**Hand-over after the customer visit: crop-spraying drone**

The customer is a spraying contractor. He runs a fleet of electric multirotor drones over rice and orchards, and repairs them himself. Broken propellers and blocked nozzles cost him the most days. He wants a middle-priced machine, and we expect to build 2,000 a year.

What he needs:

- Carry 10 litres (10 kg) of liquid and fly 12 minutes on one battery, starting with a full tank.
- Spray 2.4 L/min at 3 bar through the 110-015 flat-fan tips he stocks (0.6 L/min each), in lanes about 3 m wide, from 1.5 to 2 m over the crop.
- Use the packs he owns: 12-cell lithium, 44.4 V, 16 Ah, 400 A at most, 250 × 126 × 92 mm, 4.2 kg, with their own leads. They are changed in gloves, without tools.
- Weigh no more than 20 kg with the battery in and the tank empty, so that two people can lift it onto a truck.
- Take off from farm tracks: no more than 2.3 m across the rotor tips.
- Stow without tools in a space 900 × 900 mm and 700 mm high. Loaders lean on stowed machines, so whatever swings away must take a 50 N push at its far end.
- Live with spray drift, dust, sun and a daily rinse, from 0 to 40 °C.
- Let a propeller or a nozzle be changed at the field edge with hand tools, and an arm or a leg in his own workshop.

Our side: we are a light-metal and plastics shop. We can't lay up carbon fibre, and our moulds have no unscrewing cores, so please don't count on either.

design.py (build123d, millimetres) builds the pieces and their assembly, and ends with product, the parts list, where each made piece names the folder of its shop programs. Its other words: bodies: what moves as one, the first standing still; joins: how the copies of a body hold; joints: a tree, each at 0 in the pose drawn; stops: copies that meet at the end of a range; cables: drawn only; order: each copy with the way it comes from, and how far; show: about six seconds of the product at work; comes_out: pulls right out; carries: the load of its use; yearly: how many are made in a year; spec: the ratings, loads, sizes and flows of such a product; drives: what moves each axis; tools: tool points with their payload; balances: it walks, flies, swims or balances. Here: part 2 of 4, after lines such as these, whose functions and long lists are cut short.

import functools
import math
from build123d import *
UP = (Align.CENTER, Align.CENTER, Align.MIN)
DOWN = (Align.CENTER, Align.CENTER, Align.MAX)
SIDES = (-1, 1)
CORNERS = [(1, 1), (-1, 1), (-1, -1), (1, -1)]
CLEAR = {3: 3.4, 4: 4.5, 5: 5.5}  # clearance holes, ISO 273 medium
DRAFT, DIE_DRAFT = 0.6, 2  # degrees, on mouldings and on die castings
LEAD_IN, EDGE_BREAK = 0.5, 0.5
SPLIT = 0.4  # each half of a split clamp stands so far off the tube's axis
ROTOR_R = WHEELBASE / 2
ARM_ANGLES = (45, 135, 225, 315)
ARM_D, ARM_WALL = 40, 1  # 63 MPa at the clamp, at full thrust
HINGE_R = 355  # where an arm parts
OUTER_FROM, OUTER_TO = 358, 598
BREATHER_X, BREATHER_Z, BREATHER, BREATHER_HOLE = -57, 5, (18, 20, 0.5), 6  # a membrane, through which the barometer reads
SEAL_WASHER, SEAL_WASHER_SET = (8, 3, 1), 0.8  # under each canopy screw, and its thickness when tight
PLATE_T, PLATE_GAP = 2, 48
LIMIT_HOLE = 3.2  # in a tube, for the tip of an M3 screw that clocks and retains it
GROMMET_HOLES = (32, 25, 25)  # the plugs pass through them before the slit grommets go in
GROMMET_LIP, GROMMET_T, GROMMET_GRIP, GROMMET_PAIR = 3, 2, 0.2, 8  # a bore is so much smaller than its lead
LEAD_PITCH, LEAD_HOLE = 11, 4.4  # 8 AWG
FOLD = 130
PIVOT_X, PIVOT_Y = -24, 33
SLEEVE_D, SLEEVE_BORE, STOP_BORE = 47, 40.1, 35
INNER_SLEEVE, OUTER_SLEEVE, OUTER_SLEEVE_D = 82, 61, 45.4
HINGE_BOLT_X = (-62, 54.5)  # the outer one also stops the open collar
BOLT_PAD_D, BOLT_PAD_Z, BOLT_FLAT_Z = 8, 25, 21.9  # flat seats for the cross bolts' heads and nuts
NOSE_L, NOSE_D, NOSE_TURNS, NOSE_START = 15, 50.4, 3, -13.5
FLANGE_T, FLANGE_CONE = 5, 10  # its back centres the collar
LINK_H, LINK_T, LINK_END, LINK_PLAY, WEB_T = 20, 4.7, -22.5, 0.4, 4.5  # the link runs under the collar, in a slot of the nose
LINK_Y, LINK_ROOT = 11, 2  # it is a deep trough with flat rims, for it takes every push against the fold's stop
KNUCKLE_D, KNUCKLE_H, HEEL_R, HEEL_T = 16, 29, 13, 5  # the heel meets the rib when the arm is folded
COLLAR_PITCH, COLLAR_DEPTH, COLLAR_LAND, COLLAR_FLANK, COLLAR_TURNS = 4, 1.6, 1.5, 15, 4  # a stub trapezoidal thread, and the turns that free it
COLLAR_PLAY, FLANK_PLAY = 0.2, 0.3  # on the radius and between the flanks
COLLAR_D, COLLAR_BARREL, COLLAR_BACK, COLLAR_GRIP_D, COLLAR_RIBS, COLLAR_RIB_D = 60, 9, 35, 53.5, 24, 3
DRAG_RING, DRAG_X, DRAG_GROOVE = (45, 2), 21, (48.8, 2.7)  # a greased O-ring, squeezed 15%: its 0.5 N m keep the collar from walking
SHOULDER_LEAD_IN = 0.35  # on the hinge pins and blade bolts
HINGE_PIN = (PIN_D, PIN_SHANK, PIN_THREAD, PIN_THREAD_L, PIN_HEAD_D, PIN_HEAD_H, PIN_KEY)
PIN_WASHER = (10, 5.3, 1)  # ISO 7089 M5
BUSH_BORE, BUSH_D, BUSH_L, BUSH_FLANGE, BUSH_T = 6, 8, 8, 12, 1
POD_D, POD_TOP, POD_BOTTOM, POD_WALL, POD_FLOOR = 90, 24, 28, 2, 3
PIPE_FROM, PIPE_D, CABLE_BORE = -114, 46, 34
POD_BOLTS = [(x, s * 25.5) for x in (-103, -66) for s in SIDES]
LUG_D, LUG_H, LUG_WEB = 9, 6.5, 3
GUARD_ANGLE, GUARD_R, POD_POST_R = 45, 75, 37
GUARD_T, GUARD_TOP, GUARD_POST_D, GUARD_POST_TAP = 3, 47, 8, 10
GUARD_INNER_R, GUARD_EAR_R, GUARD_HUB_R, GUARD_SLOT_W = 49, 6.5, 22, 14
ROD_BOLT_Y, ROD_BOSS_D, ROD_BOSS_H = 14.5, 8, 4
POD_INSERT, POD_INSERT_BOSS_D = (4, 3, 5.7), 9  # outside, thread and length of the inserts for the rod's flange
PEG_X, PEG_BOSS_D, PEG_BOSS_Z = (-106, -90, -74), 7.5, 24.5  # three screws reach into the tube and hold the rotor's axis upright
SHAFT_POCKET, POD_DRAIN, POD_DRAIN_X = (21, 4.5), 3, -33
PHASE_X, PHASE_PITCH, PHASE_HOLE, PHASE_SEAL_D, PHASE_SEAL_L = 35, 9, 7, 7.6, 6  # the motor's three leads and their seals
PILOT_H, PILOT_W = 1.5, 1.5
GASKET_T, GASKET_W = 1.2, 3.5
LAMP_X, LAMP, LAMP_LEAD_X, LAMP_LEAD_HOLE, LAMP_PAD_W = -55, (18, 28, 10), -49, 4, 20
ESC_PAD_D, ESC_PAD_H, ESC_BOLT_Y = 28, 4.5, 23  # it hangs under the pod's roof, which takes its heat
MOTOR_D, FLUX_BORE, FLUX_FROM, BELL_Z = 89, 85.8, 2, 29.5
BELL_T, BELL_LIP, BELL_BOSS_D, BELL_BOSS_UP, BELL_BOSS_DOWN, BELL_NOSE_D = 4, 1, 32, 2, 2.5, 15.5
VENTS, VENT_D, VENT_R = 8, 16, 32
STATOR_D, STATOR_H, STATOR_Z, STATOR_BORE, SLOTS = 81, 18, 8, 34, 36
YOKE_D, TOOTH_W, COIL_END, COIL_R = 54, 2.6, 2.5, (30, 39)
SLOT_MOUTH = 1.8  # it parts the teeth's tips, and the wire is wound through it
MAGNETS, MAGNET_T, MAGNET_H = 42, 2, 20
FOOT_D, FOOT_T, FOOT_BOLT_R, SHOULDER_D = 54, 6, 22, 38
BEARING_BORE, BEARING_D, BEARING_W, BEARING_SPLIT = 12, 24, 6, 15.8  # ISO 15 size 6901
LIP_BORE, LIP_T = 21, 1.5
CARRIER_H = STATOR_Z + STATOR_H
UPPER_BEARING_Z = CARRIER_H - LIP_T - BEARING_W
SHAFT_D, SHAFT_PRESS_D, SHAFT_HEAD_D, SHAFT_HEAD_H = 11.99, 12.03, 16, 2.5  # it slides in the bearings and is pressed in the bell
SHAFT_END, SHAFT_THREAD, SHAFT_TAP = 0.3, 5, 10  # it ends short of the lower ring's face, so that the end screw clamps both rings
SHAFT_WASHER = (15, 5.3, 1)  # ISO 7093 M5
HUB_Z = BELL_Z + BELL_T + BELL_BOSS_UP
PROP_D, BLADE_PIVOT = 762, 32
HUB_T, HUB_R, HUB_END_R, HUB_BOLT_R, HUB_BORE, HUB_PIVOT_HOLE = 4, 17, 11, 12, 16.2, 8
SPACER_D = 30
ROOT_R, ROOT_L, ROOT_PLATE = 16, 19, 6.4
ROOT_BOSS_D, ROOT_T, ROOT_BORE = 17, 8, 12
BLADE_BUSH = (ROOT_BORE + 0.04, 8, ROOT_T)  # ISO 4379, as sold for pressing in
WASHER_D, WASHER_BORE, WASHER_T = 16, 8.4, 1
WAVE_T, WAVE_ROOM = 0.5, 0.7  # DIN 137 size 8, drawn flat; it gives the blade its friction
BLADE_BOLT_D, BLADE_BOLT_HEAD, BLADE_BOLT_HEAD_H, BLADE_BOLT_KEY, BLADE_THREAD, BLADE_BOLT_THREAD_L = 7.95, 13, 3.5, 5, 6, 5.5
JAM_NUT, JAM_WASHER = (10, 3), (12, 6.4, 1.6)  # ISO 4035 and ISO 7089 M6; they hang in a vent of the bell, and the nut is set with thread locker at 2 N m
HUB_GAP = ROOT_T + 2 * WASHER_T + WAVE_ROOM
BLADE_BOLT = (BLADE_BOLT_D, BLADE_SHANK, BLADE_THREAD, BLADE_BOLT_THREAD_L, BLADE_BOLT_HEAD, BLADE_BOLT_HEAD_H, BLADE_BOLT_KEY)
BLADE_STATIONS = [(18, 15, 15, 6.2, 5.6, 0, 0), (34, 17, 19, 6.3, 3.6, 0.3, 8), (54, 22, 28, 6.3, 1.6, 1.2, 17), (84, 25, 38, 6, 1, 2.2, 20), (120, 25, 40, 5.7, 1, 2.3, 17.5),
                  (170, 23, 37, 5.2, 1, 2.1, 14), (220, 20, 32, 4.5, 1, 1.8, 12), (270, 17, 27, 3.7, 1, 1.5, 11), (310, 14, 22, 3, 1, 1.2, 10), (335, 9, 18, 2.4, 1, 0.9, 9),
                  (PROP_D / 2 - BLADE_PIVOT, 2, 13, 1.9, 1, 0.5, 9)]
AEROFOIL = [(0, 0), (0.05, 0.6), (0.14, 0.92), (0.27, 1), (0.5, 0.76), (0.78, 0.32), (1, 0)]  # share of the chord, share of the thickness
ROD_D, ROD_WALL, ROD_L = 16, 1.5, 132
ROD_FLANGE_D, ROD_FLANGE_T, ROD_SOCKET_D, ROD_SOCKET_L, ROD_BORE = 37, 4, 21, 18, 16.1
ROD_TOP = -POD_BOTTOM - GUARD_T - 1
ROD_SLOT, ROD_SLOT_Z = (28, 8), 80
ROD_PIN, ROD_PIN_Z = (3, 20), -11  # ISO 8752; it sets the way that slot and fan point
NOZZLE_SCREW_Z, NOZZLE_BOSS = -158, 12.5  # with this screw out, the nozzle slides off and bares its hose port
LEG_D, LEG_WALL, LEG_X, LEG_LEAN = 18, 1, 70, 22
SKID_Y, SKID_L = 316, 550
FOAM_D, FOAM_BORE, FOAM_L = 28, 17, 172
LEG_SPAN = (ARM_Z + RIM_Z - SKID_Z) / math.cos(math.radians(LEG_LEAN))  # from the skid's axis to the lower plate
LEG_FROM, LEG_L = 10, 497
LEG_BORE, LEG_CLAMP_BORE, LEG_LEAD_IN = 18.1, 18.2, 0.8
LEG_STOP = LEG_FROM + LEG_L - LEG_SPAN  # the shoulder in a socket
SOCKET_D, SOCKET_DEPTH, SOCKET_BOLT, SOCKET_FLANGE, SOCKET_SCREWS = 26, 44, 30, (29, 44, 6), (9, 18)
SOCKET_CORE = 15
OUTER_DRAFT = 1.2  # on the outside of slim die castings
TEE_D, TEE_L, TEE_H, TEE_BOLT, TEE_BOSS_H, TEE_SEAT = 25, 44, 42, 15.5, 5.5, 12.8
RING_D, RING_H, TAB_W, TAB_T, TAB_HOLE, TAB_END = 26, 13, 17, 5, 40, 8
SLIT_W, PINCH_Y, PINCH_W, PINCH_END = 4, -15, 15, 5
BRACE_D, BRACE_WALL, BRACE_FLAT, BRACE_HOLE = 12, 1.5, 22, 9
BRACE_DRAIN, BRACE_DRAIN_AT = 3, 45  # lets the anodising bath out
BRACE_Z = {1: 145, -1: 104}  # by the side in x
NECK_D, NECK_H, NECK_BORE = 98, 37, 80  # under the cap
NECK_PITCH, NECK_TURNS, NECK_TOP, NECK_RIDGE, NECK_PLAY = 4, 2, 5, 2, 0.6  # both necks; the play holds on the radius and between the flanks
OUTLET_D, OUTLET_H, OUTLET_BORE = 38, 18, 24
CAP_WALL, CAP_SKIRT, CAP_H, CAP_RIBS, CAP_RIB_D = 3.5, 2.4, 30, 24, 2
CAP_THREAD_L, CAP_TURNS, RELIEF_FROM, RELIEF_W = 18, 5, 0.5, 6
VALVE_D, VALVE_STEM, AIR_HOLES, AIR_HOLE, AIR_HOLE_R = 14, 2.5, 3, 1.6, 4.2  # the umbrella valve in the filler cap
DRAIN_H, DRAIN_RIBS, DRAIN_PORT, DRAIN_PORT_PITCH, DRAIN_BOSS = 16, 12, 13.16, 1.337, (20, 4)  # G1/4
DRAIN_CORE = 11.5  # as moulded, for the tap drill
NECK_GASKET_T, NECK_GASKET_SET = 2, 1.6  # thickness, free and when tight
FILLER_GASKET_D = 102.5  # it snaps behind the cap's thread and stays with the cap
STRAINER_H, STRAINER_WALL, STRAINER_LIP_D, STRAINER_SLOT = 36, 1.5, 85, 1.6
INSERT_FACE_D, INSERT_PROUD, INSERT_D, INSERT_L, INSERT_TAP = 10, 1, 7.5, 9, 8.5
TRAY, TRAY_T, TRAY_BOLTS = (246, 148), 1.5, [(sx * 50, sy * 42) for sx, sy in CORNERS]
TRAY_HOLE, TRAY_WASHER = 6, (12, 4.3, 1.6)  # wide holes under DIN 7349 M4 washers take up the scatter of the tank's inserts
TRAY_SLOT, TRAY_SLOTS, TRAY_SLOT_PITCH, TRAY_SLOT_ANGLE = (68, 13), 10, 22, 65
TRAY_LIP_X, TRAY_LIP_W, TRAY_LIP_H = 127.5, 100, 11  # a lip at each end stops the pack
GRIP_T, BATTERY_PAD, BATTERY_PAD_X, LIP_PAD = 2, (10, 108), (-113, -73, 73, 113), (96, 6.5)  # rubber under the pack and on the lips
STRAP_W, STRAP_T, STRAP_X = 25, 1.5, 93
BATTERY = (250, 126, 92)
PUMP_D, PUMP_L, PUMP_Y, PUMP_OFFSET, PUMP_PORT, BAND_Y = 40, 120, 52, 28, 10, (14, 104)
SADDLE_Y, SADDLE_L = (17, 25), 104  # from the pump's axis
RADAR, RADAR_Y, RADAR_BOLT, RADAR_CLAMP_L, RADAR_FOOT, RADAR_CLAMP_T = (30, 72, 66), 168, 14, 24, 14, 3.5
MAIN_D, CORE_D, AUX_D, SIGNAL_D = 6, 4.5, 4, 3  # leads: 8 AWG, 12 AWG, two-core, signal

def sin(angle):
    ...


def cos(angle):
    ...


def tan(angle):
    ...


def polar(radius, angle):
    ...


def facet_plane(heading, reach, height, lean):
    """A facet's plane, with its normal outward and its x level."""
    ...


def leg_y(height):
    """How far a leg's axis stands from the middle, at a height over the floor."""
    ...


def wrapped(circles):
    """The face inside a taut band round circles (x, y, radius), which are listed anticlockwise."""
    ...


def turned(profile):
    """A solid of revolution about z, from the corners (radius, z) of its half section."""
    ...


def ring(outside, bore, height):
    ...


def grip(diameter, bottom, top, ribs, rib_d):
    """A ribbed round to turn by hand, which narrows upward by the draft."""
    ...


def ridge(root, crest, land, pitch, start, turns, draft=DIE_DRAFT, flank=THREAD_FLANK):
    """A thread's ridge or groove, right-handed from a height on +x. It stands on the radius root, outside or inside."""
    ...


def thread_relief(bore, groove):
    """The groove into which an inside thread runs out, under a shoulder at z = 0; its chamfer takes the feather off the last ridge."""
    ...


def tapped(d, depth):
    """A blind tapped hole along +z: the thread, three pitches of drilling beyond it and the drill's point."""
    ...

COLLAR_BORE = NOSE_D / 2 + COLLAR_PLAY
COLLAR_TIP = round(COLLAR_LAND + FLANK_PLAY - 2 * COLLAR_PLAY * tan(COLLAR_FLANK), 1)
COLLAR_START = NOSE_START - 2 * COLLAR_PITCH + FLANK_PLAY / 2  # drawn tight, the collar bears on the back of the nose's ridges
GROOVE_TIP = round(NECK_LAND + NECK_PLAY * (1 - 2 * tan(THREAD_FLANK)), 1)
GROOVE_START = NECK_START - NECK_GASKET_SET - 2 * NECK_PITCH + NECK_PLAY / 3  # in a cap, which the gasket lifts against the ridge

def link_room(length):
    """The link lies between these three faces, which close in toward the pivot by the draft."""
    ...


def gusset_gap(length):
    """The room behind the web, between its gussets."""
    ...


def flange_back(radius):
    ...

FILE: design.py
def make_outer_hinge(drilled=True):
    seat, sleeve, hollow = OUTER_FROM - HINGE_R, OUTER_SLEEVE_D / 2, NOSE_D / 2 - LINK_T
    with BuildPart() as hinge:
        with BuildSketch():  # the web between link and knuckle, and its gussets
            Polygon((LINK_END, LINK_Y - 1), (LINK_END + WEB_T, LINK_Y - 1), (LINK_END + WEB_T, PIVOT_Y), (PIVOT_X - KNUCKLE_D / 2 + 0.5, PIVOT_Y), align=None)
        extrude(amount=LINK_H, taper=DRAFT)
        mirror(about=Plane.XY)
        add(gusset_gap(KNUCKLE_D), mode=Mode.SUBTRACT)
        with Locations(Plane.YZ):  # the link
            Cylinder(NOSE_D / 2, -LINK_END - WEB_T / 2, align=DOWN)
            Cone(hollow + NOSE_D * tan(DRAFT), hollow, NOSE_D, align=DOWN, mode=Mode.SUBTRACT)
        add(link_room(NOSE_D), mode=Mode.INTERSECT)
        with BuildSketch():  # the knuckle and its heel
            with Locations((PIVOT_X, PIVOT_Y)):
                Circle(KNUCKLE_D / 2)
                Rectangle(HEEL_R, HEEL_T, rotation=180 - FOLD, align=(Align.MIN, Align.CENTER))
        extrude(amount=KNUCKLE_H, both=True, taper=DRAFT)
        fillet(hinge.edges(Select.NEW).sort_by_distance((LINK_END, PIVOT_Y - KNUCKLE_D / 2, 0))[:2], LINK_ROOT)
        with BuildSketch():  # flange and sleeve
            Polygon((0, STOP_BORE / 2 + LEAD_IN), (0, NOSE_D / 2), (FLANGE_T, NOSE_D / 2), (flange_back(sleeve + 0.3), sleeve + 0.3), (flange_back(sleeve) + 0.3, sleeve), (OUTER_SLEEVE - 1, sleeve),
                    (OUTER_SLEEVE, sleeve - 0.8), (OUTER_SLEEVE, SLEEVE_BORE / 2 + 0.8), (OUTER_SLEEVE - 0.8, SLEEVE_BORE / 2), (seat, SLEEVE_BORE / 2), (seat, STOP_BORE / 2), (LEAD_IN, STOP_BORE / 2), align=None)
        revolve(axis=Axis.X)
        fillet(hinge.edges().filter_by(Axis.Z).group_by(Axis.X)[-1], LINK_ROOT)
        with Locations(*[Rot(turn, 0, 0) * Pos(HINGE_BOLT_X[1], 0, BOLT_FLAT_Z) for turn in (0, 180)]):
            Box(BOLT_PAD_D, OUTER_SLEEVE_D, BOLT_PAD_D, align=UP, mode=Mode.SUBTRACT)
        if drilled:
            with Locations((PIVOT_X, PIVOT_Y)):
                Cylinder(BUSH_D / 2, 3 * KNUCKLE_H, mode=Mode.SUBTRACT)
            with Locations((HINGE_BOLT_X[1], 0)):
                Cylinder(CLEAR[3] / 2, 3 * KNUCKLE_H, mode=Mode.SUBTRACT)
    return hinge.part


def make_lock_collar(threaded=True):
    """Along z, from the hinge's faces. Its ribbed grip runs clear of the hinge block, so that a whole hand turns it."""
    neck, barrel, groove = OUTER_SLEEVE_D / 2 + COLLAR_PLAY, COLLAR_D / 2, COLLAR_BORE + COLLAR_DEPTH
    with BuildPart() as collar:
        add(turned([(0, -NOSE_L), (barrel, -NOSE_L), (barrel - (NOSE_L + FLANGE_T) * tan(DRAFT), FLANGE_T + 1), (COLLAR_GRIP_D / 2 - 1, COLLAR_BARREL + 2), (0, COLLAR_BARREL + 2)]))
        add(grip(COLLAR_GRIP_D, FLANGE_T, COLLAR_BACK, COLLAR_RIBS, COLLAR_RIB_D))
        add(turned([(0, -NOSE_L), (groove - LEAD_IN, -NOSE_L), (COLLAR_BORE + NOSE_L * tan(DRAFT), 1 - NOSE_L), (COLLAR_BORE, FLANGE_T - RELIEF_W), (COLLAR_BORE, flange_back(COLLAR_BORE)),
                    (neck + 0.3, flange_back(neck + 0.3)), (neck, flange_back(neck) + 0.3), (neck + (COLLAR_BACK - FLANGE_T) * tan(DRAFT), COLLAR_BACK), (0, COLLAR_BACK)]), mode=Mode.SUBTRACT)
        if threaded:
            with Locations((0, 0, FLANGE_T)):  # with no unscrewing core to be had, relief, ring groove and thread are turned into the moulding
                add(thread_relief(COLLAR_BORE, groove), mode=Mode.SUBTRACT)
            with Locations((0, 0, DRAG_X)):
                Cylinder(DRAG_GROOVE[0] / 2, DRAG_GROOVE[1], mode=Mode.SUBTRACT)
            for turn in ridge(COLLAR_BORE, groove, COLLAR_TIP, COLLAR_PITCH, COLLAR_START, NOSE_TURNS + 3, 0, COLLAR_FLANK):
                add(turn, mode=Mode.SUBTRACT)
    return collar.part


def shoulder_bolt(d, shank, thread, thread_l, head_d, head_h, key):
    """A headed pin with a smaller thread and a hexagon socket; z = 0 is under its head."""
    with BuildPart() as bolt:
        add(turned([(0, -shank - thread_l), (thread / 2 - 0.5, -shank - thread_l), (thread / 2, 0.5 - shank - thread_l), (thread / 2, -shank),
                    (d / 2 - SHOULDER_LEAD_IN, -shank), (d / 2, SHOULDER_LEAD_IN - shank), (d / 2, 0), (head_d / 2, 0), (head_d / 2, head_h - 0.6), (head_d / 2 - 0.6, head_h), (0, head_h)]))
        with BuildSketch(Plane.XY.offset(head_h)):
            RegularPolygon(key / 2, 6, major_radius=False)
        extrude(amount=1 - head_h, mode=Mode.SUBTRACT)
    return bolt.part


def make_hinge_pin():
    return shoulder_bolt(*HINGE_PIN)


# ---------------------------------------------------------------- motor pods

POD_POSTS = [polar(POD_POST_R, s * GUARD_ANGLE) for s in SIDES]
GUARD_POSTS = [polar(GUARD_R, s * GUARD_ANGLE) for s in SIDES]
ROD_BOLTS = [(0, s * ROD_BOLT_Y) for s in SIDES]
ESC_BOLTS = [(0, s * ESC_BOLT_Y) for s in SIDES]
PHASE_LEADS = [(PHASE_X, n * PHASE_PITCH) for n in (-1, 0, 1)]
FOOT_BOLTS = [polar(FOOT_BOLT_R, angle) for angle in ARM_ANGLES]
HUB_BOLTS = [polar(HUB_BOLT_R, angle) for angle in ARM_ANGLES]
POD_TAP = 10  # depth of thread in the upper shell's posts


def pod_half(height, lower):
    """What both shells share: a cup and half a tube clamp, open toward -z."""
    slope, tube_end, floor = tan(DIE_DRAFT), OUTER_TO - ROTOR_R, height - POD_FLOOR
    stop = [(LUG_D - POD_POST_R, ARM_D / 2)] if lower else [(LUG_D - POD_POST_R, CABLE_BORE / 2), (tube_end + (ARM_D - CABLE_BORE) / 2, CABLE_BORE / 2), (tube_end, ARM_D / 2)]
    with BuildPart() as room:
        Cone(POD_D / 2 - POD_WALL, POD_D / 2 - POD_WALL - floor * slope, floor, align=UP)
        fillet(room.edges().filter_by(GeomType.CIRCLE).sort_by(Axis.Z)[-1], 1.5)
        with BuildSketch(Plane.XY.offset(height)):  # two posts against the wall
            for s in SIDES:
                with Locations(polar(POD_POST_R + LUG_D, s * GUARD_ANGLE)):
                    SlotCenterToCenter(2 * LUG_D, LUG_D + 1, rotation=s * GUARD_ANGLE)
        extrude(amount=-height, taper=DIE_DRAFT, mode=Mode.SUBTRACT)
    with BuildPart() as half:
        Cone(POD_D / 2, POD_D / 2 - height * slope, height, align=UP)
        fillet(half.edges().filter_by(GeomType.CIRCLE).sort_by(Axis.Z)[-1], 3)
        with BuildSketch(Plane.YZ):
            Circle(PIPE_D / 2)
        extrude(amount=PIPE_FROM)
        with BuildSketch():
            with Locations((POD_BOLTS[0][0] - LUG_D, 0)):
                RectangleRounded(POD_D, 2 * abs(POD_BOLTS[0][1]) + LUG_D + 1, LUG_D / 2, align=(Align.MIN, Align.CENTER))
        extrude(amount=SPLIT + LUG_WEB, taper=DIE_DRAFT)
        with Locations(*POD_BOLTS):
            Cone(LUG_D / 2, LUG_D / 2 - LUG_H * slope, SPLIT + LUG_H, align=UP)
        if lower:  # a pad for the lamp
            with BuildSketch(Plane.XY.offset(CABLE_BORE / 2)):
                with Locations((LAMP_X + LAMP[0] / 2, 0)):
                    RectangleRounded(2 * LAMP[0], LAMP_PAD_W, 3)
            extrude(amount=POD_TOP - CABLE_BORE / 2, taper=DIE_DRAFT)
        else:
            with Locations(*[(x, 0, PEG_BOSS_Z) for x in PEG_X]):
                Cone(PEG_BOSS_D / 2 + LUG_WEB * tan(2 * DIE_DRAFT), PEG_BOSS_D / 2, LUG_WEB, align=DOWN)
        split(bisect_by=Plane.XY.offset(SPLIT), keep=Keep.TOP)
        split(bisect_by=facet_plane(180, -PIPE_FROM, 0, DRAFT if lower else DIE_DRAFT), keep=Keep.BOTTOM)
        add(room.part, mode=Mode.SUBTRACT)
        with BuildSketch():  # the tube's seat and the way for the cables; the upper shell has the stop
            Polygon((PIPE_FROM - 1, 0), (LUG_D - POD_POST_R, 0), *stop, (PIPE_FROM - 1, ARM_D / 2), align=None)
        revolve(axis=Axis.X, mode=Mode.SUBTRACT)
    return half.part


def shaft_pocket():
    """Room for the shaft's end screw; the roof under it is shut."""
    with BuildPart() as pocket:
        with Locations((0, 0, POD_TOP)):
            Cone(SHAFT_POCKET[0] / 2 - SHAFT_POCKET[1] * tan(2 * DIE_DRAFT), SHAFT_POCKET[0] / 2, SHAFT_POCKET[1], align=DOWN)
    return pocket.part


def make_upper_pod(drilled=True):
    pilot = FOOT_D / 2 + 0.1
    with BuildPart() as shell:
        add(pod_half(POD_TOP, False))
        add(turned([(pilot, POD_TOP), (pilot + PILOT_W + 0.6, POD_TOP), (pilot + PILOT_W + 0.3, POD_TOP + PILOT_H), (pilot + 0.3, POD_TOP + PILOT_H)]))  # centres the motor
        for points, d in (([(0, 0)], ESC_PAD_D), (ESC_BOLTS, ROD_BOSS_D)):  # the controller's seat
            with Locations(*[(x, y, POD_TOP - POD_FLOOR) for x, y in points]):
                Cone(d / 2 - ESC_PAD_H * tan(2 * DIE_DRAFT), d / 2, ESC_PAD_H, align=DOWN)
        add(shaft_pocket(), mode=Mode.SUBTRACT)
        for points, d in ((FOOT_BOLTS, CLEAR[4]), (PHASE_LEADS, PHASE_HOLE)):
            with Locations(*[(x, y, POD_TOP) for x, y in points]):
                Cone(d / 2 + POD_FLOOR * tan(2 * DIE_DRAFT), d / 2, POD_FLOOR, align=DOWN, mode=Mode.SUBTRACT)
        if drilled:
            with Locations(*POD_BOLTS, *ESC_BOLTS, *[(x, 0) for x in PEG_X]):
                Cylinder(3 / 2, 2 * POD_TOP, align=UP, mode=Mode.SUBTRACT)  # M3
            with Locations(*[(x, y, SPLIT) for x, y in POD_POSTS]):
                add(tapped(3, POD_TAP), mode=Mode.SUBTRACT)
    return shell.part


def cored_holes(grown=0):
    """The lower shell's holes, on pins that narrow away from the parting face."""
    with BuildPart() as pins:
        for points, d, top in ((POD_BOLTS, CLEAR[3], SPLIT + LUG_H), (POD_POSTS, CLEAR[3], POD_BOTTOM), ([(LAMP_LEAD_X, 0)], LAMP_LEAD_HOLE, POD_TOP), ([(POD_DRAIN_X, 0)], POD_DRAIN, POD_BOTTOM)):
            with Locations(*points):
                Cone(d / 2 + grown + top * tan(DRAFT), d / 2 + grown, top, align=UP)
        with Locations(*ROD_BOLTS):
            Cylinder(POD_INSERT[0] / 2 + grown, POD_BOTTOM, align=UP)
    return pins.part


def make_lower_pod():
    """Built like the upper shell, and fitted the other way up."""
    with BuildPart() as shell:
        add(pod_half(POD_BOTTOM, True))
        with Locations(*[(x, y, POD_BOTTOM - POD_FLOOR) for x, y in ROD_BOLTS]):
            Cone(POD_INSERT_BOSS_D / 2 - ROD_BOSS_H * tan(DIE_DRAFT), POD_INSERT_BOSS_D / 2, ROD_BOSS_H, align=DOWN)
        add(cored_holes(), mode=Mode.SUBTRACT)
    return shell.part


def make_pod_gasket():
    """Round the cup, and on along both sides of the tube."""
    start, side = POD_BOLTS[0][0] - LUG_D + 1, abs(POD_BOLTS[0][1]) + LUG_D / 2
    with BuildPart() as gasket:
        with BuildSketch():
            with Locations((start, 0)):
                RectangleRounded(-start, 2 * side, LUG_D / 2, align=(Align.MIN, Align.CENTER))
            Rectangle(-2 * PIPE_FROM, ARM_D, mode=Mode.SUBTRACT)
            Circle(POD_D / 2)
            Circle(POD_D / 2 - GASKET_W, mode=Mode.SUBTRACT)
            with Locations(*POD_POSTS):
                Circle(LUG_D / 2 + 1.5)
            with Locations(*POD_POSTS, *POD_BOLTS):
                Circle(CLEAR[3] / 2, mode=Mode.SUBTRACT)
            Rectangle(POD_D, CABLE_BORE, align=(Align.MAX, Align.CENTER), mode=Mode.SUBTRACT)
        extrude(amount=GASKET_T)
    return gasket.part


def make_guard_base():
    with BuildPart() as plate:
        with BuildSketch():
            add(wrapped([(0, 0, GUARD_HUB_R), *[(x, y, GUARD_EAR_R) for x, y in GUARD_POSTS]]))
            with Locations((POD_D / 2, 0)):
                SlotOverall(GUARD_R, GUARD_SLOT_W, rotation=90, mode=Mode.SUBTRACT)
            for points, d in ((POD_POSTS + ROD_BOLTS, CLEAR[3]), (GUARD_POSTS, CLEAR[4])):
                with Locations(*points):
                    Circle(d / 2, mode=Mode.SUBTRACT)
        extrude(amount=GUARD_T)
    return plate.part


def make_guard_rail():
    outer, spread = GUARD_R + GUARD_EAR_R, GUARD_ANGLE + math.degrees(GUARD_EAR_R / GUARD_R)
    with BuildPart() as plate:
        with BuildSketch() as flat:
            Circle(outer)
            Circle(GUARD_INNER_R, mode=Mode.SUBTRACT)
            Polygon((0, 0), polar(2 * outer, -spread), polar(2 * outer, spread), align=None, mode=Mode.INTERSECT)
            fillet(flat.vertices(), GUARD_EAR_R - 1)
            with BuildLine(mode=Mode.PRIVATE) as middle:
                CenterArc((0, 0), (outer + GUARD_INNER_R) / 2, 14 - GUARD_ANGLE, 2 * (GUARD_ANGLE - 14))
            SlotArc(middle.wire(), GUARD_SLOT_W + 4, mode=Mode.SUBTRACT)
            with Locations(*GUARD_POSTS):
                Circle(CLEAR[4] / 2, mode=Mode.SUBTRACT)
        extrude(amount=GUARD_T)
    return plate.part


def make_guard_post():
    length = GUARD_TOP + POD_BOTTOM
    with BuildPart() as post:
        Cylinder(GUARD_POST_D / 2, length, align=UP)
        with Locations(Pos(), Pos(0, 0, length) * Rot(180, 0, 0)):
            add(tapped(4, GUARD_POST_TAP), mode=Mode.SUBTRACT)
    return post.part


# ---------------------------------------------------------------- motors

CARRIER_SEAT_D, BEARING_SEAT_D, BELL_BORE, BELL_SEAT_D = STATOR_BORE - 0.05, BEARING_D + 0.02, 12, FLUX_BORE - 0.06  # bonded, bonded, pressed, bonded
CARRIER_OUTSIDE = [(FOOT_D / 2 - LEAD_IN, 0), (FOOT_D / 2, LEAD_IN), (FOOT_D / 2, FOOT_T), (SHOULDER_D / 2, FOOT_T), (SHOULDER_D / 2, STATOR_Z), (CARRIER_SEAT_D / 2, STATOR_Z),
                   (CARRIER_SEAT_D / 2, CARRIER_H - LEAD_IN), (CARRIER_SEAT_D / 2 - LEAD_IN, CARRIER_H)]
CARRIER_INSIDE = [(LIP_BORE / 2, CARRIER_H), (LIP_BORE / 2, CARRIER_H - LIP_T), (BEARING_SEAT_D / 2, CARRIER_H - LIP_T), (BEARING_SEAT_D / 2, LEAD_IN), (BEARING_SEAT_D / 2 + LEAD_IN, 0)]
BELL_NOSE_Z = UPPER_BEARING_Z + BEARING_W - BELL_Z
BELL_UNDER = [(BELL_NOSE_D / 2, BELL_NOSE_Z), (BELL_NOSE_D / 2, -BELL_BOSS_DOWN), (BELL_BOSS_D / 2, -BELL_BOSS_DOWN), (BELL_BOSS_D / 2 + BELL_BOSS_DOWN, 0), (BELL_SEAT_D / 2 - LEAD_IN, 0),
              (BELL_SEAT_D / 2, LEAD_IN), (BELL_SEAT_D / 2, BELL_T - BELL_LIP), (MOTOR_D / 2, BELL_T - BELL_LIP)]
BELL_OVER = [(MOTOR_D / 2, BELL_T - LEAD_IN), (MOTOR_D / 2 - LEAD_IN, BELL_T), (BELL_BOSS_D / 2 + BELL_BOSS_UP, BELL_T), (BELL_BOSS_D / 2, BELL_T + BELL_BOSS_UP)]
FLUX_L = BELL_Z + BELL_T - BELL_LIP - FLUX_FROM
BEARING_SPACER = (BEARING_D - 0.2, LIP_BORE - 0.2, UPPER_BEARING_Z - BEARING_W)  # outside, bore, length
SHAFT_SPACER = (15, BEARING_BORE + 0.1, BEARING_SPACER[2])  # between the inner rings
SHAFT_STEP = UPPER_BEARING_Z + BEARING_W + LEAD_IN


def make_stator_carrier():
    with BuildPart() as carrier:
        add(turned(CARRIER_OUTSIDE + CARRIER_INSIDE))
        with Locations(*FOOT_BOLTS):
            Cylinder(4 / 2, FOOT_T, align=UP, mode=Mode.SUBTRACT)  # M4
    return carrier.part


def make_bearing_spacer():
    return ring(*BEARING_SPACER)


def make_shaft_spacer():
    return ring(*SHAFT_SPACER)


def make_bell():
    top = BELL_T + BELL_BOSS_UP
    with BuildPart() as bell:
        add(turned([(BELL_BORE / 2, BELL_NOSE_Z), *BELL_UNDER, *BELL_OVER, (BELL_BORE / 2 + LEAD_IN, top), (BELL_BORE / 2, top - LEAD_IN)]))
        with PolarLocations(VENT_R, VENTS):
            Cylinder(VENT_D / 2, 3 * BELL_T, mode=Mode.SUBTRACT)
        with Locations(*HUB_BOLTS):
            Cylinder(3 / 2, 4 * BELL_T, mode=Mode.SUBTRACT)  # M3
    return bell.part


def make_flux_ring():
    return ring(MOTOR_D, FLUX_BORE, FLUX_L)


def make_motor_shaft():
    radius, tight = SHAFT_D / 2, SHAFT_PRESS_D / 2
    with BuildPart() as shaft:
        add(turned([(0, SHAFT_END), (radius - LEAD_IN, SHAFT_END), (radius, SHAFT_END + LEAD_IN), (radius, SHAFT_STEP), (tight, SHAFT_STEP), (tight, HUB_Z), (SHAFT_HEAD_D / 2, HUB_Z),
                    (SHAFT_HEAD_D / 2, HUB_Z + SHAFT_HEAD_H - LEAD_IN), (SHAFT_HEAD_D / 2 - LEAD_IN, HUB_Z + SHAFT_HEAD_H), (0, HUB_Z + SHAFT_HEAD_H)]))
        with Locations((0, 0, SHAFT_END)):
            add(tapped(SHAFT_THREAD, SHAFT_TAP), mode=Mode.SUBTRACT)
    return shaft.part


def coil_slots():
    """The spaces between the stator's teeth."""
    with BuildSketch() as slots:
        with PolarLocations(0, SLOTS):
            Polygon(*[(r, s * (r * tan(180 / SLOTS) - TOOTH_W / 2)) for r, s in ((COIL_R[0], -1), (COIL_R[1], -1), (COIL_R[1], 1), (COIL_R[0], 1))], align=None)
    return slots.sketch


def make_stator():
    with BuildPart() as stack:
        with BuildSketch():
            Circle(STATOR_D / 2)
            Circle(STATOR_BORE / 2, mode=Mode.SUBTRACT)
            add(coil_slots(), mode=Mode.SUBTRACT)
            with PolarLocations(COIL_R[1], SLOTS):  # the slots' mouths
                Rectangle(COIL_R[1] - COIL_R[0], SLOT_MOUTH, mode=Mode.SUBTRACT)
            with PolarLocations((STATOR_BORE + YOKE_D) / 4 + 1, 12):  # cooling holes
                Circle(3.5, mode=Mode.SUBTRACT)
        extrude(amount=STATOR_H)
    return stack.part


def make_winding():
    with BuildPart() as winding:
        with Locations((0, 0, -COIL_END), (0, 0, STATOR_H)):  # the end turns
            add(ring(2 * COIL_R[1] + 0.4, 2 * COIL_R[0] - 0.4, COIL_END))
        with Locations((0, 0, -COIL_END), (0, 0, STATOR_H + COIL_END)):
            with PolarLocations(sum(COIL_R) / 2, SLOTS):
                Box(2 * (COIL_R[1] - COIL_R[0]), 0.8, COIL_END, mode=Mode.SUBTRACT)
        extrude(coil_slots(), amount=STATOR_H)
    return winding.part


def make_magnet_ring():
    with BuildPart() as magnets:
        add(ring(FLUX_BORE - 0.1, FLUX_BORE - 2 * MAGNET_T, MAGNET_H))
        with PolarLocations(FLUX_BORE / 2 - MAGNET_T, MAGNETS):
            Box(1.5 * MAGNET_T, 1, MAGNET_H, align=UP, mode=Mode.SUBTRACT)
    return magnets.part


# ---------------------------------------------------------------- propellers

BLADE_PIVOTS = [(s * BLADE_PIVOT, 0) for s in (1, -1)]


def make_hub_plate():
    """Base and cap are alike."""
    with BuildPart() as plate:
        with BuildSketch():
            add(wrapped([(BLADE_PIVOT, 0, HUB_END_R), (0, 0, HUB_R), (-BLADE_PIVOT, 0, HUB_END_R), (0, 0, HUB_R)]))
            for points, d in (([(0, 0)], HUB_BORE), (HUB_BOLTS, CLEAR[3])):
                with Locations(*points):
                    Circle(d / 2, mode=Mode.SUBTRACT)
        extrude(amount=HUB_T)
        with Locations(*[(x, y, HUB_T) for x, y in BLADE_PIVOTS]):
            CounterSinkHole(HUB_PIVOT_HOLE / 2, HUB_PIVOT_HOLE / 2 + SHOULDER_LEAD_IN, 2 * HUB_T, 90)
    return plate.part


def make_hub_spacer():
    with BuildPart() as spacer:
        add(ring(SPACER_D, HUB_BORE, HUB_GAP))
        with Locations(*HUB_BOLTS):
            Cylinder(CLEAR[3] / 2, HUB_GAP, align=UP, mode=Mode.SUBTRACT)
    return spacer.part


def make_blade_bolt():
    return shoulder_bolt(*BLADE_BOLT)


@functools.cache
def blade(hand):
    """Along +x from its pivot, with the leading edge toward +y on the anticlockwise one."""
    with BuildPart() as piece:
        with BuildSketch():
            Circle(ROOT_R)
            Rectangle(ROOT_L, 2 * ROOT_R, align=(Align.MIN, Align.CENTER))
        extrude(amount=ROOT_PLATE / 2, taper=2 * DRAFT)
        Cone(ROOT_BOSS_D / 2 + ROOT_T / 2 * tan(DIE_DRAFT), ROOT_BOSS_D / 2, ROOT_T / 2, align=UP)
        mirror(about=Plane.XY)
        for x, ahead, behind, thick, land, camber, pitch in BLADE_STATIONS:
            chord = ahead + behind
            middle = [(ahead - along * chord, (0.5 - along) * chord * tan(pitch) + 4 * camber * along * (1 - along)) for along, _ in AEROFOIL]
            sides = [[(y, z + s * (land + (thick - land) * high) / 2) for (y, z), (_, high) in zip(middle, AEROFOIL)] for s in SIDES]
            with BuildSketch(Plane.YZ.offset(x)):
                with BuildLine():
                    for side in sides:
                        Spline(*side)
                    Line(sides[0][0], sides[1][0])
                    Line(sides[0][-1], sides[1][-1])
                make_face()
        loft()
        Cylinder(ROOT_BORE / 2, 2 * ROOT_T, mode=Mode.SUBTRACT)
        if hand < 0:
            mirror(about=Plane.XZ, mode=Mode.REPLACE)
    return piece.part


def make_ccw_blade():
    return blade(1)


def make_cw_blade():
    return blade(-1)


# ---------------------------------------------------------------- drop rods

ROD_FLANGE_OUTSIDE = [(ROD_FLANGE_D / 2, 0), (ROD_FLANGE_D / 2, -ROD_FLANGE_T), (ROD_SOCKET_D / 2 + 1, -ROD_FLANGE_T), (ROD_SOCKET_D / 2, -ROD_FLANGE_T - 1),
                      (ROD_SOCKET_D / 2, LEAD_IN - ROD_SOCKET_L), (ROD_SOCKET_D / 2 - LEAD_IN, -ROD_SOCKET_L)]
ROD_FLANGE_INSIDE = [(ROD_BORE / 2 + LEAD_IN, -ROD_SOCKET_L), (ROD_BORE / 2, LEAD_IN - ROD_SOCKET_L), (ROD_BORE / 2, -1), (ROD_D / 2 - ROD_WALL, -1), (ROD_D / 2 - ROD_WALL, 0)]
ROD_PIN_AT, NOZZLE_SCREW_AT = ROD_L + 1 + ROD_PIN_Z, NOZZLE_SCREW_Z - ROD_TOP + ROD_L  # from the rod's lower end


def make_rod_flange():
    with BuildPart() as flange:
        add(turned(ROD_FLANGE_OUTSIDE + ROD_FLANGE_INSIDE))
        with Locations(*ROD_BOLTS):
            Cylinder(CLEAR[3] / 2, ROD_FLANGE_T, align=DOWN, mode=Mode.SUBTRACT)
        with Locations((0, 0, ROD_PIN_Z)):
            Cylinder(ROD_PIN[0] / 2, ROD_FLANGE_D, rotation=(0, 90, 0), mode=Mode.SUBTRACT)
    return flange.part


def make_drop_rod():
    with BuildPart() as rod:
        add(ring(ROD_D, ROD_D - 2 * ROD_WALL, ROD_L))
        with BuildSketch(Plane.YZ):  # the hose enters here
            with Locations((0, ROD_L - ROD_SLOT_Z)):
                SlotOverall(*ROD_SLOT, rotation=90)
        extrude(amount=-ROD_D, mode=Mode.SUBTRACT)
        with Locations((0, 0, ROD_PIN_AT)):
            Cylinder(ROD_PIN[0] / 2, 2 * ROD_D, rotation=(0, 90, 0), mode=Mode.SUBTRACT)
        with Locations((-ROD_D / 2, 0, NOZZLE_SCREW_AT)):
            Cylinder(LIMIT_HOLE / 2, ROD_D / 2, rotation=(0, 90, 0), mode=Mode.SUBTRACT)
    return rod.part


# ---------------------------------------------------------------- landing gear. A leg's own frame has z up the leg and y toward the middle.

LEVEL = Plane((0, 0, 0), (1, 0, 0), (0, -sin(LEG_LEAN), cos(LEG_LEAN)))
PINCH_Z = (RING_H / 2 + PINCH_Y * sin(LEG_LEAN)) / cos(LEG_LEAN)
TEE_BOLTS = [(s * TEE_BOLT, TEE_BOLT) for s in SIDES]
SOCKET_POINT = LEG_STOP + (LEG_D / 2 - LEAD_IN) / tan(59)  # the leg's end stops on the cone that the drill leaves


def make_leg_socket(drilled=True):
    rise = SOCKET_FLANGE[1] * tan(LEG_LEAN) / 2 + 1
    with BuildPart() as socket:
        with BuildSketch(Plane.XY.offset(rise)):
            RectangleRounded(SOCKET_FLANGE[0], SOCKET_FLANGE[1], 5)
        extrude(amount=-SOCKET_DEPTH, taper=OUTER_DRAFT)
        split(bisect_by=LEVEL.offset(-SOCKET_FLANGE[2]), keep=Keep.TOP)
        with Locations((0, 0, rise)):
            Cone(SOCKET_D / 2 - (SOCKET_DEPTH + rise) * tan(OUTER_DRAFT), SOCKET_D / 2, SOCKET_DEPTH + rise, align=DOWN)
        split(bisect_by=LEVEL, keep=Keep.BOTTOM)
        if drilled:
            bore, way_out = LEG_BORE / 2, SOCKET_CORE / 2
            add(turned([(0, -SOCKET_DEPTH), (bore + LEG_LEAD_IN, -SOCKET_DEPTH), (bore, LEG_LEAD_IN - SOCKET_DEPTH), (bore, SOCKET_POINT - bore / tan(59)),
                        (way_out, SOCKET_POINT - way_out / tan(59)), (way_out + rise * tan(1), rise), (0, rise)]), mode=Mode.SUBTRACT)
            with Locations((0, 0, -SOCKET_BOLT)):
                Cylinder(CLEAR[4] / 2, 2 * SOCKET_D, rotation=(0, 90, 0), mode=Mode.SUBTRACT)
            with Locations(*[LEVEL.location * Pos(sx * SOCKET_SCREWS[0], sy * SOCKET_SCREWS[1]) for sx, sy in CORNERS]):
                Cylinder(4 / 2, SOCKET_FLANGE[2], align=DOWN, mode=Mode.SUBTRACT)  # M4
    return socket.part

def make_leg():
    with BuildPart() as tube:
        add(ring(LEG_D, LEG_D - 2 * LEG_WALL, LEG_L))
        chamfer(tube.edges().filter_by(GeomType.CIRCLE).group_by(SortBy.RADIUS)[-1], LEAD_IN)
        with Locations((0, 0, LEG_SPAN - SOCKET_BOLT - LEG_FROM)):
            Cylinder(CLEAR[4] / 2, 2 * LEG_D, rotation=(0, 90, 0), mode=Mode.SUBTRACT)
    return tube.part


def make_skid():
    with BuildPart() as tube:
        add(ring(LEG_D, LEG_D - 2 * LEG_WALL, SKID_L))
        with Locations(*[(0, 0, SKID_L / 2 + s * LEG_X) for s in SIDES]):
            Cylinder(CLEAR[3] / 2, 2 * LEG_D, rotation=(0, 90, 0), mode=Mode.SUBTRACT)
    return tube.part


def make_foam_sleeve():
    return ring(FOAM_D, FOAM_BORE, FOAM_L)


def make_tee_half():
    """The skid runs along x and the leg along y."""
    with BuildPart() as half:
        Cylinder(TEE_D / 2, TEE_L + 2, rotation=(0, 90, 0))
        Cylinder(TEE_D / 2 - 0.2, TEE_H + 1, rotation=(-90, 0, 0), align=UP)
        with BuildSketch():
            add(wrapped([(x, y, LUG_D / 2 + 1) for x, y in TEE_BOLTS]))
        extrude(amount=SPLIT + LUG_WEB, taper=DRAFT)
        with Locations(*TEE_BOLTS):
            Cone(LUG_D / 2, LUG_D / 2 - TEE_BOSS_H * tan(2 * DRAFT), SPLIT + TEE_BOSS_H, align=UP)
        Cone(LUG_D / 2, LUG_D / 2 - TEE_SEAT * tan(2 * DRAFT), TEE_SEAT, align=UP)  # seats the bolt through the skid
        split(bisect_by=Plane.XY.offset(SPLIT), keep=Keep.TOP)
        for heading, reach in ((0, TEE_L / 2), (180, TEE_L / 2), (90, TEE_H)):
            split(bisect_by=facet_plane(heading, reach, 0, 2 * DRAFT), keep=Keep.BOTTOM)
        Cylinder(LEG_D / 2, 2 * TEE_L, rotation=(0, 90, 0), mode=Mode.SUBTRACT)
        with Locations((0, LEG_D / 4)):
            Cylinder(LEG_D / 2, TEE_H, rotation=(-90, 0, 0), align=UP, mode=Mode.SUBTRACT)
        with Locations((0, 0), *TEE_BOLTS):
            Cylinder(CLEAR[3] / 2, 2 * TEE_D, mode=Mode.SUBTRACT)
    return half.part


def clamp_mouth(height, inward):
    """The lead-in that is cast in a leg clamp's level face."""
    with BuildPart() as mouth:
        for deep in (0, 2 * LEG_LEAD_IN):
            radius, level = LEG_CLAMP_BORE / 2 + LEG_LEAD_IN - deep, height + inward * deep * 1.5
            with BuildSketch(LEVEL.offset(level)):
                with Locations((0, level * tan(LEG_LEAN))):
                    Ellipse(radius, radius / cos(LEG_LEAN))
        loft()
    return mouth.part


def make_leg_clamp(drilled=True):
    """A slit ring with a level tab; the tab's underside lies in LEVEL. The legs splay, so the tank or cross tube on the tabs sets each ring's height and angle."""
    foot, height = (PINCH_Y - PINCH_END) * tan(LEG_LEAN) - 1, 3 * RING_H
    with BuildPart() as clamp:
        with BuildSketch(Plane.XY.offset(foot)):
            with Locations((0, (TAB_HOLE + TAB_END) * cos(LEG_LEAN) / 2)):
                SlotOverall((TAB_HOLE + TAB_END) * cos(LEG_LEAN), TAB_W, rotation=90)
        extrude(amount=height, taper=OUTER_DRAFT)
        split(bisect_by=LEVEL.offset(TAB_T), keep=Keep.BOTTOM)
        with Locations((0, 0, foot)):
            Cone(RING_D / 2, RING_D / 2 - height * tan(OUTER_DRAFT), height, align=UP)
        with BuildSketch(Plane.XY.offset(foot)):
            RectangleRounded(PINCH_W, PINCH_END - PINCH_Y, 2, align=(Align.CENTER, Align.MAX))
        extrude(amount=height, taper=OUTER_DRAFT)
        split(bisect_by=LEVEL, keep=Keep.TOP)
        split(bisect_by=LEVEL.offset(RING_H), keep=Keep.BOTTOM)
        with BuildSketch(Plane.XZ):
            Polygon(*[(s * (SLIT_W / 2 + (z - foot) * tan(DIE_DRAFT)), z) for s, z in ((-1, foot), (1, foot), (1, height), (-1, height))], align=None)
        extrude(amount=RING_D, mode=Mode.SUBTRACT)
        add([clamp_mouth(0, 1), clamp_mouth(RING_H, -1)], mode=Mode.SUBTRACT)
        if drilled:
            Cylinder(LEG_CLAMP_BORE / 2, 2 * height, mode=Mode.SUBTRACT)
            with Locations(LEVEL.location * Pos(0, TAB_HOLE)):
                Cylinder(CLEAR[4] / 2, 3 * TAB_T, mode=Mode.SUBTRACT)
            with Locations((0, PINCH_Y, PINCH_Z)):
                Cylinder(CLEAR[3] / 2, PINCH_W, rotation=(0, 90, 0), align=UP, mode=Mode.SUBTRACT)
                Cylinder(3 / 2, PINCH_W, rotation=(0, -90, 0), align=UP, mode=Mode.SUBTRACT)  # M3
    return clamp.part


def brace_length(side):
    return 2 * (leg_y(BRACE_Z[side] + BRACE_WALL) - TAB_HOLE + BRACE_HOLE)


def cross_tube(side):
    """Along x, with both ends pressed flat."""
    half, flat_w, run = brace_length(side) / 2, math.pi * (BRACE_D - BRACE_WALL) / 2 + BRACE_WALL, 1.2 * BRACE_D
    with BuildPart() as tube:
        for less, mode in ((0, Mode.ADD), (2 * BRACE_WALL, Mode.SUBTRACT)):
            stations = [(0, BRACE_D, BRACE_D + 0.02), (half - BRACE_FLAT - run, BRACE_D, BRACE_D + 0.02), (half - BRACE_FLAT, 2 * BRACE_WALL + 0.02, flat_w)]
            for x, high, wide in stations + ([] if less else [(half, *stations[-1][1:])]):
                with BuildSketch(Plane.YZ.offset(x)):
                    SlotOverall(wide - less, high - less)
            loft(ruled=True, mode=mode)
        with Locations((half - BRACE_HOLE, 0)):
            Cylinder(CLEAR[4] / 2, BRACE_D, mode=Mode.SUBTRACT)
        with Locations((half - BRACE_DRAIN_AT, 0)):
            Cylinder(BRACE_DRAIN / 2, 2 * BRACE_D, mode=Mode.SUBTRACT)
        mirror(about=Plane.YZ)
    return tube.part


def make_upper_cross_tube():
    return cross_tube(1)


def make_lower_cross_tube():
    return cross_tube(-1)


def make_pump_saddle():
    with BuildPart() as saddle:
        with BuildSketch():
            add(wrapped([(0, 0, PUMP_D / 2), (0, PUMP_OFFSET, BRACE_D / 2)]))  # it fills the band clamps
            with Locations((0, sum(SADDLE_Y) / 2)):
                Rectangle(PUMP_D, SADDLE_Y[1] - SADDLE_Y[0], mode=Mode.INTERSECT)
            Circle(PUMP_D / 2, mode=Mode.SUBTRACT)
            with Locations((0, PUMP_OFFSET)):
                Circle(BRACE_D / 2, mode=Mode.SUBTRACT)
        extrude(amount=SADDLE_L)
    return saddle.part


def make_radar_clamp():
    with BuildPart() as clamp:
        with BuildSketch():
            RectangleRounded(2 * RADAR_BOLT + 10, RADAR_CLAMP_L + 1, 4)
        extrude(amount=SPLIT + RADAR_CLAMP_T, taper=2 * DRAFT)
        Cylinder(BRACE_D / 2 + RADAR_CLAMP_T, RADAR_CLAMP_L + 2, rotation=(90, 0, 0))
        for heading in (90, 270):
            split(bisect_by=facet_plane(heading, RADAR_CLAMP_L / 2, 0, 2 * DRAFT), keep=Keep.BOTTOM)
        split(bisect_by=Plane.XY.offset(SPLIT), keep=Keep.TOP)
        Cylinder(BRACE_D / 2, 2 * RADAR_CLAMP_L, rotation=(90, 0, 0), mode=Mode.SUBTRACT)
        with Locations(*[(s * RADAR_BOLT, 0) for s in SIDES]):
            Cylinder(CLEAR[4] / 2, BRACE_D, mode=Mode.SUBTRACT)
    return clamp.part


# ---------------------------------------------------------------- the tank's fittings

def cap_radii(neck):
    """A cap's bore, the bottom of its thread, and its outside."""
    bore = neck / 2 + NECK_PLAY
    return bore, bore + NECK_RIDGE, bore + NECK_RIDGE + CAP_SKIRT


def screw_cap(neck, depth, ribs, threaded):
    """z = 0 is the face that bears on the gasket."""
    (bore, groove, outside), length = cap_radii(neck), min(depth, CAP_THREAD_L)
    mouth = [(groove + 0.2, -length)] + [(groove + 0.2 + (depth - length) * tan(2 * DRAFT), -depth)] * (depth > length)
    with BuildPart() as cap:
        add(grip(2 * outside, -depth, CAP_WALL, ribs, CAP_RIB_D))
        add(turned([(0, 0), (bore, 0), (bore + length * tan(DRAFT), NECK_RIDGE - length), *mouth, (0, -depth)]), mode=Mode.SUBTRACT)
        if threaded:
            add(thread_relief(bore, groove), mode=Mode.SUBTRACT)  # too deep to strip off a core, relief and thread are turned into the moulding
            for turn in ridge(bore, groove, GROOVE_TIP, NECK_PITCH, GROOVE_START, CAP_TURNS, 0):
                add(turn, mode=Mode.SUBTRACT)
    return cap.part


def make_filler_cap(threaded=True):
    with BuildPart() as cap:
        add(screw_cap(NECK_D, CAP_H, CAP_RIBS, threaded))
        Cylinder(VALVE_STEM / 2, CAP_WALL, align=UP, mode=Mode.SUBTRACT)
        with PolarLocations(AIR_HOLE_R, AIR_HOLES):  # let air in under the valve as the tank empties
            Cylinder(AIR_HOLE / 2, CAP_WALL, align=UP, mode=Mode.SUBTRACT)
    return cap.part


def make_outlet_cap(threaded=True):
    with BuildPart() as cap:
        add(screw_cap(OUTLET_D, DRAIN_H, DRAIN_RIBS, threaded))
        with Locations((0, 0, CAP_WALL)):
            Cone(DRAIN_BOSS[0] / 2 + 0.2, DRAIN_BOSS[0] / 2, DRAIN_BOSS[1], align=UP)
        Cone(DRAIN_CORE / 2, DRAIN_CORE / 2 - DRAIN_H / 2 * tan(DRAFT), DRAIN_H / 2, align=UP, mode=Mode.SUBTRACT)
        if threaded:
            Cylinder(DRAIN_PORT / 2, DRAIN_H / 2, align=UP, mode=Mode.SUBTRACT)
    return cap.part


def make_filler_gasket():
    return ring(FILLER_GASKET_D, STRAINER_LIP_D + 1, NECK_GASKET_T)


def make_outlet_gasket():
    return ring(OUTLET_D + NECK_PLAY, OUTLET_BORE + 2, NECK_GASKET_T)


def make_strainer():
    top, bottom, wall = NECK_BORE / 2 - 0.5, NECK_BORE / 2 - 0.5 - STRAINER_H * tan(3), STRAINER_WALL
    with BuildPart() as basket:
        add(turned([(0, -STRAINER_H), (bottom, -STRAINER_H), (top, 0), (STRAINER_LIP_D / 2, 0), (STRAINER_LIP_D / 2, wall), (top - wall, wall), (bottom - wall, wall - STRAINER_H), (0, wall - STRAINER_H)]))
        with BuildSketch(Plane.XY.offset(-STRAINER_H)):
            for radius, count in ((0.3 * bottom, 10), (0.7 * bottom, 30)):
                with PolarLocations(radius, count):
                    SlotOverall(0.3 * bottom, STRAINER_SLOT)
        extrude(amount=wall, mode=Mode.SUBTRACT)
    return basket.part


STRAP_Y = BATTERY[1] / 2


def tray_flat(tab_end):
    """The tray's outline, with the tabs of its lips reaching so far."""
    with BuildSketch() as flat:
        RectangleRounded(*TRAY, 12)
        Rectangle(2 * tab_end, TRAY_LIP_W)
        with Locations(*TRAY_BOLTS):
            Circle(TRAY_HOLE / 2, mode=Mode.SUBTRACT)
        with Locations(*[(sx * STRAP_X, sy * (STRAP_Y + STRAP_T / 2)) for sx, sy in CORNERS]):
            SlotOverall(STRAP_W + 4, 4, mode=Mode.SUBTRACT)
        with GridLocations(TRAY_SLOT_PITCH, 0, TRAY_SLOTS, 1):  # slanted slots cool the pack
            SlotOverall(*TRAY_SLOT, rotation=TRAY_SLOT_ANGLE, mode=Mode.SUBTRACT)
    return flat.sketch


def make_battery_tray():
    start = TRAY_LIP_X - TRAY_T  # of the bend, whose inner radius is one thickness
    with BuildPart() as tray:
        extrude(tray_flat(start), amount=TRAY_T)
        with BuildSketch(Plane.XZ):
            with Locations((start, 2 * TRAY_T)):
                Circle(2 * TRAY_T)
                Circle(TRAY_T, mode=Mode.SUBTRACT)
                Rectangle(2 * TRAY_T, 2 * TRAY_T, align=(Align.MIN, Align.MAX), mode=Mode.INTERSECT)
            with Locations((TRAY_LIP_X, 2 * TRAY_T)):
                Rectangle(TRAY_T, TRAY_LIP_H - 2 * TRAY_T, align=(Align.MIN, Align.MIN))
            mirror(about=Plane.YZ)
        extrude(amount=TRAY_LIP_W / 2, both=True)
        tops = tray.edges().filter_by(Axis.Y).group_by(Axis.Z)[-1].sort_by(Axis.X)
        chamfer([tops[0], tops[-1]], EDGE_BREAK)  # where a hand lifts the pack over them
    return tray.part


def rubber_strip(size):
    with BuildPart() as strip:
        with BuildSketch():
            RectangleRounded(*size, 2)
        extrude(amount=GRIP_T)
    return strip.part


def make_battery_pad():
    return rubber_strip(BATTERY_PAD)


def make_lip_pad():
    return rubber_strip(LIP_PAD)


# ---------------------------------------------------------------- bought parts

SOCKET_HEADS = {3: (5.5, 3, 2.5), 4: (7, 4, 3)}  # ISO 4762: head diameter, height, key
BUTTON_HEADS = {3: (5.7, 1.65, 2), 4: (7.6, 2.2, 2.5), 5: (9.5, 2.75, 3)}  # ISO 7380
LOCK_NUTS = {3: (5.5, 2.4, 4), 4: (7, 3.2, 5), 5: (8, 4.7, 6.2)}  # ISO 10511: across flats, hexagon's height, whole height


@functools.cache
def make_screw(name):
    standard, size = name.split(" M")
    d, length = map(int, size.split("x"))
    head, high, key = (SOCKET_HEADS if standard == "ISO4762" else BUTTON_HEADS)[d]
    with BuildPart() as screw:
        Cylinder(d / 2, length, align=DOWN)
        if standard == "ISO4762":
            Cylinder(head / 2, high, align=UP)
            chamfer(screw.edges().sort_by(Axis.Z)[-1], d / 10)
        else:
            add(turned([(0, 0), (head / 2, 0), (head / 2, 0.15 * high), (0.45 * head, 0.4 * high), (0.24 * head, high), (0, high)]))
        with BuildSketch(Plane.XY.offset(high)):
            RegularPolygon(key / 2, 6, major_radius=False)
        extrude(amount=-0.55 * high, mode=Mode.SUBTRACT)
    return screw.part


@functools.cache
def make_lock_nut(d):
    flats, hexagon, high = LOCK_NUTS[d]
    with BuildPart() as nut:
        with BuildSketch():
            RegularPolygon(flats / 2, 6, major_radius=False)
        extrude(amount=hexagon)
        with Locations((0, 0, hexagon)):
            Cone(0.47 * flats, 0.4 * flats, high - hexagon, align=UP)
        Cylinder(d / 2, high, align=UP, mode=Mode.SUBTRACT)
    return nut.part


STANDOFF_AF, STANDOFF_STUD = 5.5, 6


def make_standoff(length, stud=False):
    depth = min(length / 2, 8)
    with BuildPart() as standoff:
        with BuildSketch():
            RegularPolygon(STANDOFF_AF / 2, 6, major_radius=False)
        extrude(amount=length)
        with Locations((0, 0, length)):
            Cylinder(3 / 2, depth, align=DOWN, mode=Mode.SUBTRACT)
        if stud:
            Cylinder(3 / 2, STANDOFF_STUD, align=DOWN)
        else:
            Cylinder(3 / 2, depth, align=UP, mode=Mode.SUBTRACT)
    return standoff.part


def make_bearing_inner():
    return ring(BEARING_SPLIT, BEARING_BORE, BEARING_W)


def make_bearing_outer():
    return ring(BEARING_D, BEARING_SPLIT + 0.4, BEARING_W)


def make_shaft_washer():
    return ring(*SHAFT_WASHER)


def make_tray_washer():
    return ring(*TRAY_WASHER)


def make_drag_ring():
    with BuildPart() as o_ring:
        Torus(sum(DRAG_RING) / 2, DRAG_RING[1] / 2)
    return o_ring.part


def make_rod_pin():
    d, length = ROD_PIN
    with BuildPart() as pin:
        Cylinder(d / 2 + 0.02, length)
        chamfer(pin.edges().filter_by(GeomType.CIRCLE), 0.3)
        Cylinder(0.3 * d, length, mode=Mode.SUBTRACT)
        Box(d, 0.3, length, align=(Align.MIN, Align.CENTER, Align.CENTER), mode=Mode.SUBTRACT)
    return pin.part


def make_pivot_bush():
    return turned([(BUSH_BORE / 2, BUSH_T - BUSH_L), (BUSH_D / 2 - 0.3, BUSH_T - BUSH_L), (BUSH_D / 2, BUSH_T - BUSH_L + 0.5), (BUSH_D / 2, 0), (BUSH_FLANGE / 2, 0), (BUSH_FLANGE / 2, BUSH_T), (BUSH_BORE / 2, BUSH_T)])


def make_jam_nut():
    with BuildPart() as nut:
        with BuildSketch():
            RegularPolygon(JAM_NUT[0] / 2, 6, major_radius=False)
            Circle(BLADE_THREAD / 2, mode=Mode.SUBTRACT)
        extrude(amount=JAM_NUT[1])
    return nut.part


def make_lead_seal():
    return ring(PHASE_SEAL_D, CORE_D, PHASE_SEAL_L)


def make_vent_valve():
    """Its lip lies on the cap's underside at z = 0, and the bead on its stem snaps over the top."""
    lip, stem = VALVE_D / 2, VALVE_STEM / 2
    return turned([(0, -1.6), (stem + 1, -1.5), (lip, -0.4), (lip, 0), (lip - 1, 0), (stem + 1, -0.7), (stem, -0.7), (stem, CAP_WALL), (stem + 0.4, CAP_WALL), (stem - 0.4, CAP_WALL + 1.5), (0, CAP_WALL + 1.5)])


def make_pin_washer():
    return ring(*PIN_WASHER)


def make_blade_washer():
    return ring(WASHER_D, WASHER_BORE, WASHER_T)


def make_jam_washer():
    return ring(*JAM_WASHER)


def make_wave_washer():
    return ring(WASHER_D, WASHER_BORE, WAVE_T)


def make_blade_bush():
    with BuildPart() as bush:
        add(ring(*BLADE_BUSH))
        chamfer(bush.edges().filter_by(GeomType.CIRCLE), 0.3)
    return bush.part


def make_seal_washer():
    return ring(*SEAL_WASHER)


def make_breather():
    with BuildPart() as patch:
        with BuildSketch():
            RectangleRounded(*BREATHER[:2], 2)
        extrude(amount=BREATHER[2])
    return patch.part


def grommet(hole, leads):
    """A shut grommet that grips each lead (x, y, diameter); its slit isn't drawn."""
    outside = hole + 2 * GROMMET_LIP
    with BuildPart() as seal:
        with Locations((0, 0, PLATE_T / 2)):
            Cylinder(outside / 2, PLATE_T + 2 * GROMMET_T)
        fillet(seal.edges().filter_by(GeomType.CIRCLE), 0.8)
        add(ring(outside + 1, hole, PLATE_T), mode=Mode.SUBTRACT)
        for x, y, d in leads:
            with Locations((x, y)):
                Hole((d - GROMMET_GRIP) / 2)
    return seal.part


def make_battery_grommet():
    return grommet(GROMMET_HOLES[0], [(0, s * LEAD_PITCH / 2, MAIN_D) for s in SIDES])


def make_pump_grommet():
    return grommet(GROMMET_HOLES[1], [(-GROMMET_PAIR / 2, 0, AUX_D + 1), (GROMMET_PAIR / 2, 0, SIGNAL_D + 1)])


def make_radar_grommet():
    return grommet(GROMMET_HOLES[2], [(0, 0, SIGNAL_D)])


def make_tank_insert():
    """Its knurl stands 0.2 proud and melts into the pocket; it isn't drawn."""
    with BuildPart() as insert:
        Cylinder(INSERT_D / 2, INSERT_L, align=DOWN)
        chamfer(insert.edges().filter_by(GeomType.CIRCLE).sort_by(Axis.Z)[0], LEAD_IN)
        Cylinder(INSERT_FACE_D / 2, INSERT_PROUD, align=UP)
        with Locations((0, 0, INSERT_PROUD)):
            Cylinder(4 / 2, INSERT_TAP, align=DOWN, mode=Mode.SUBTRACT)  # M4
    return insert.part


def make_pod_insert():
    """Its knurl stands 0.3 proud and melts into the boss; it isn't drawn."""
    with BuildPart() as insert:
        add(ring(*POD_INSERT))
        chamfer(insert.edges().filter_by(GeomType.CIRCLE).group_by(SortBy.RADIUS)[-1].sort_by(Axis.Z)[-1], 0.3)
    return insert.part
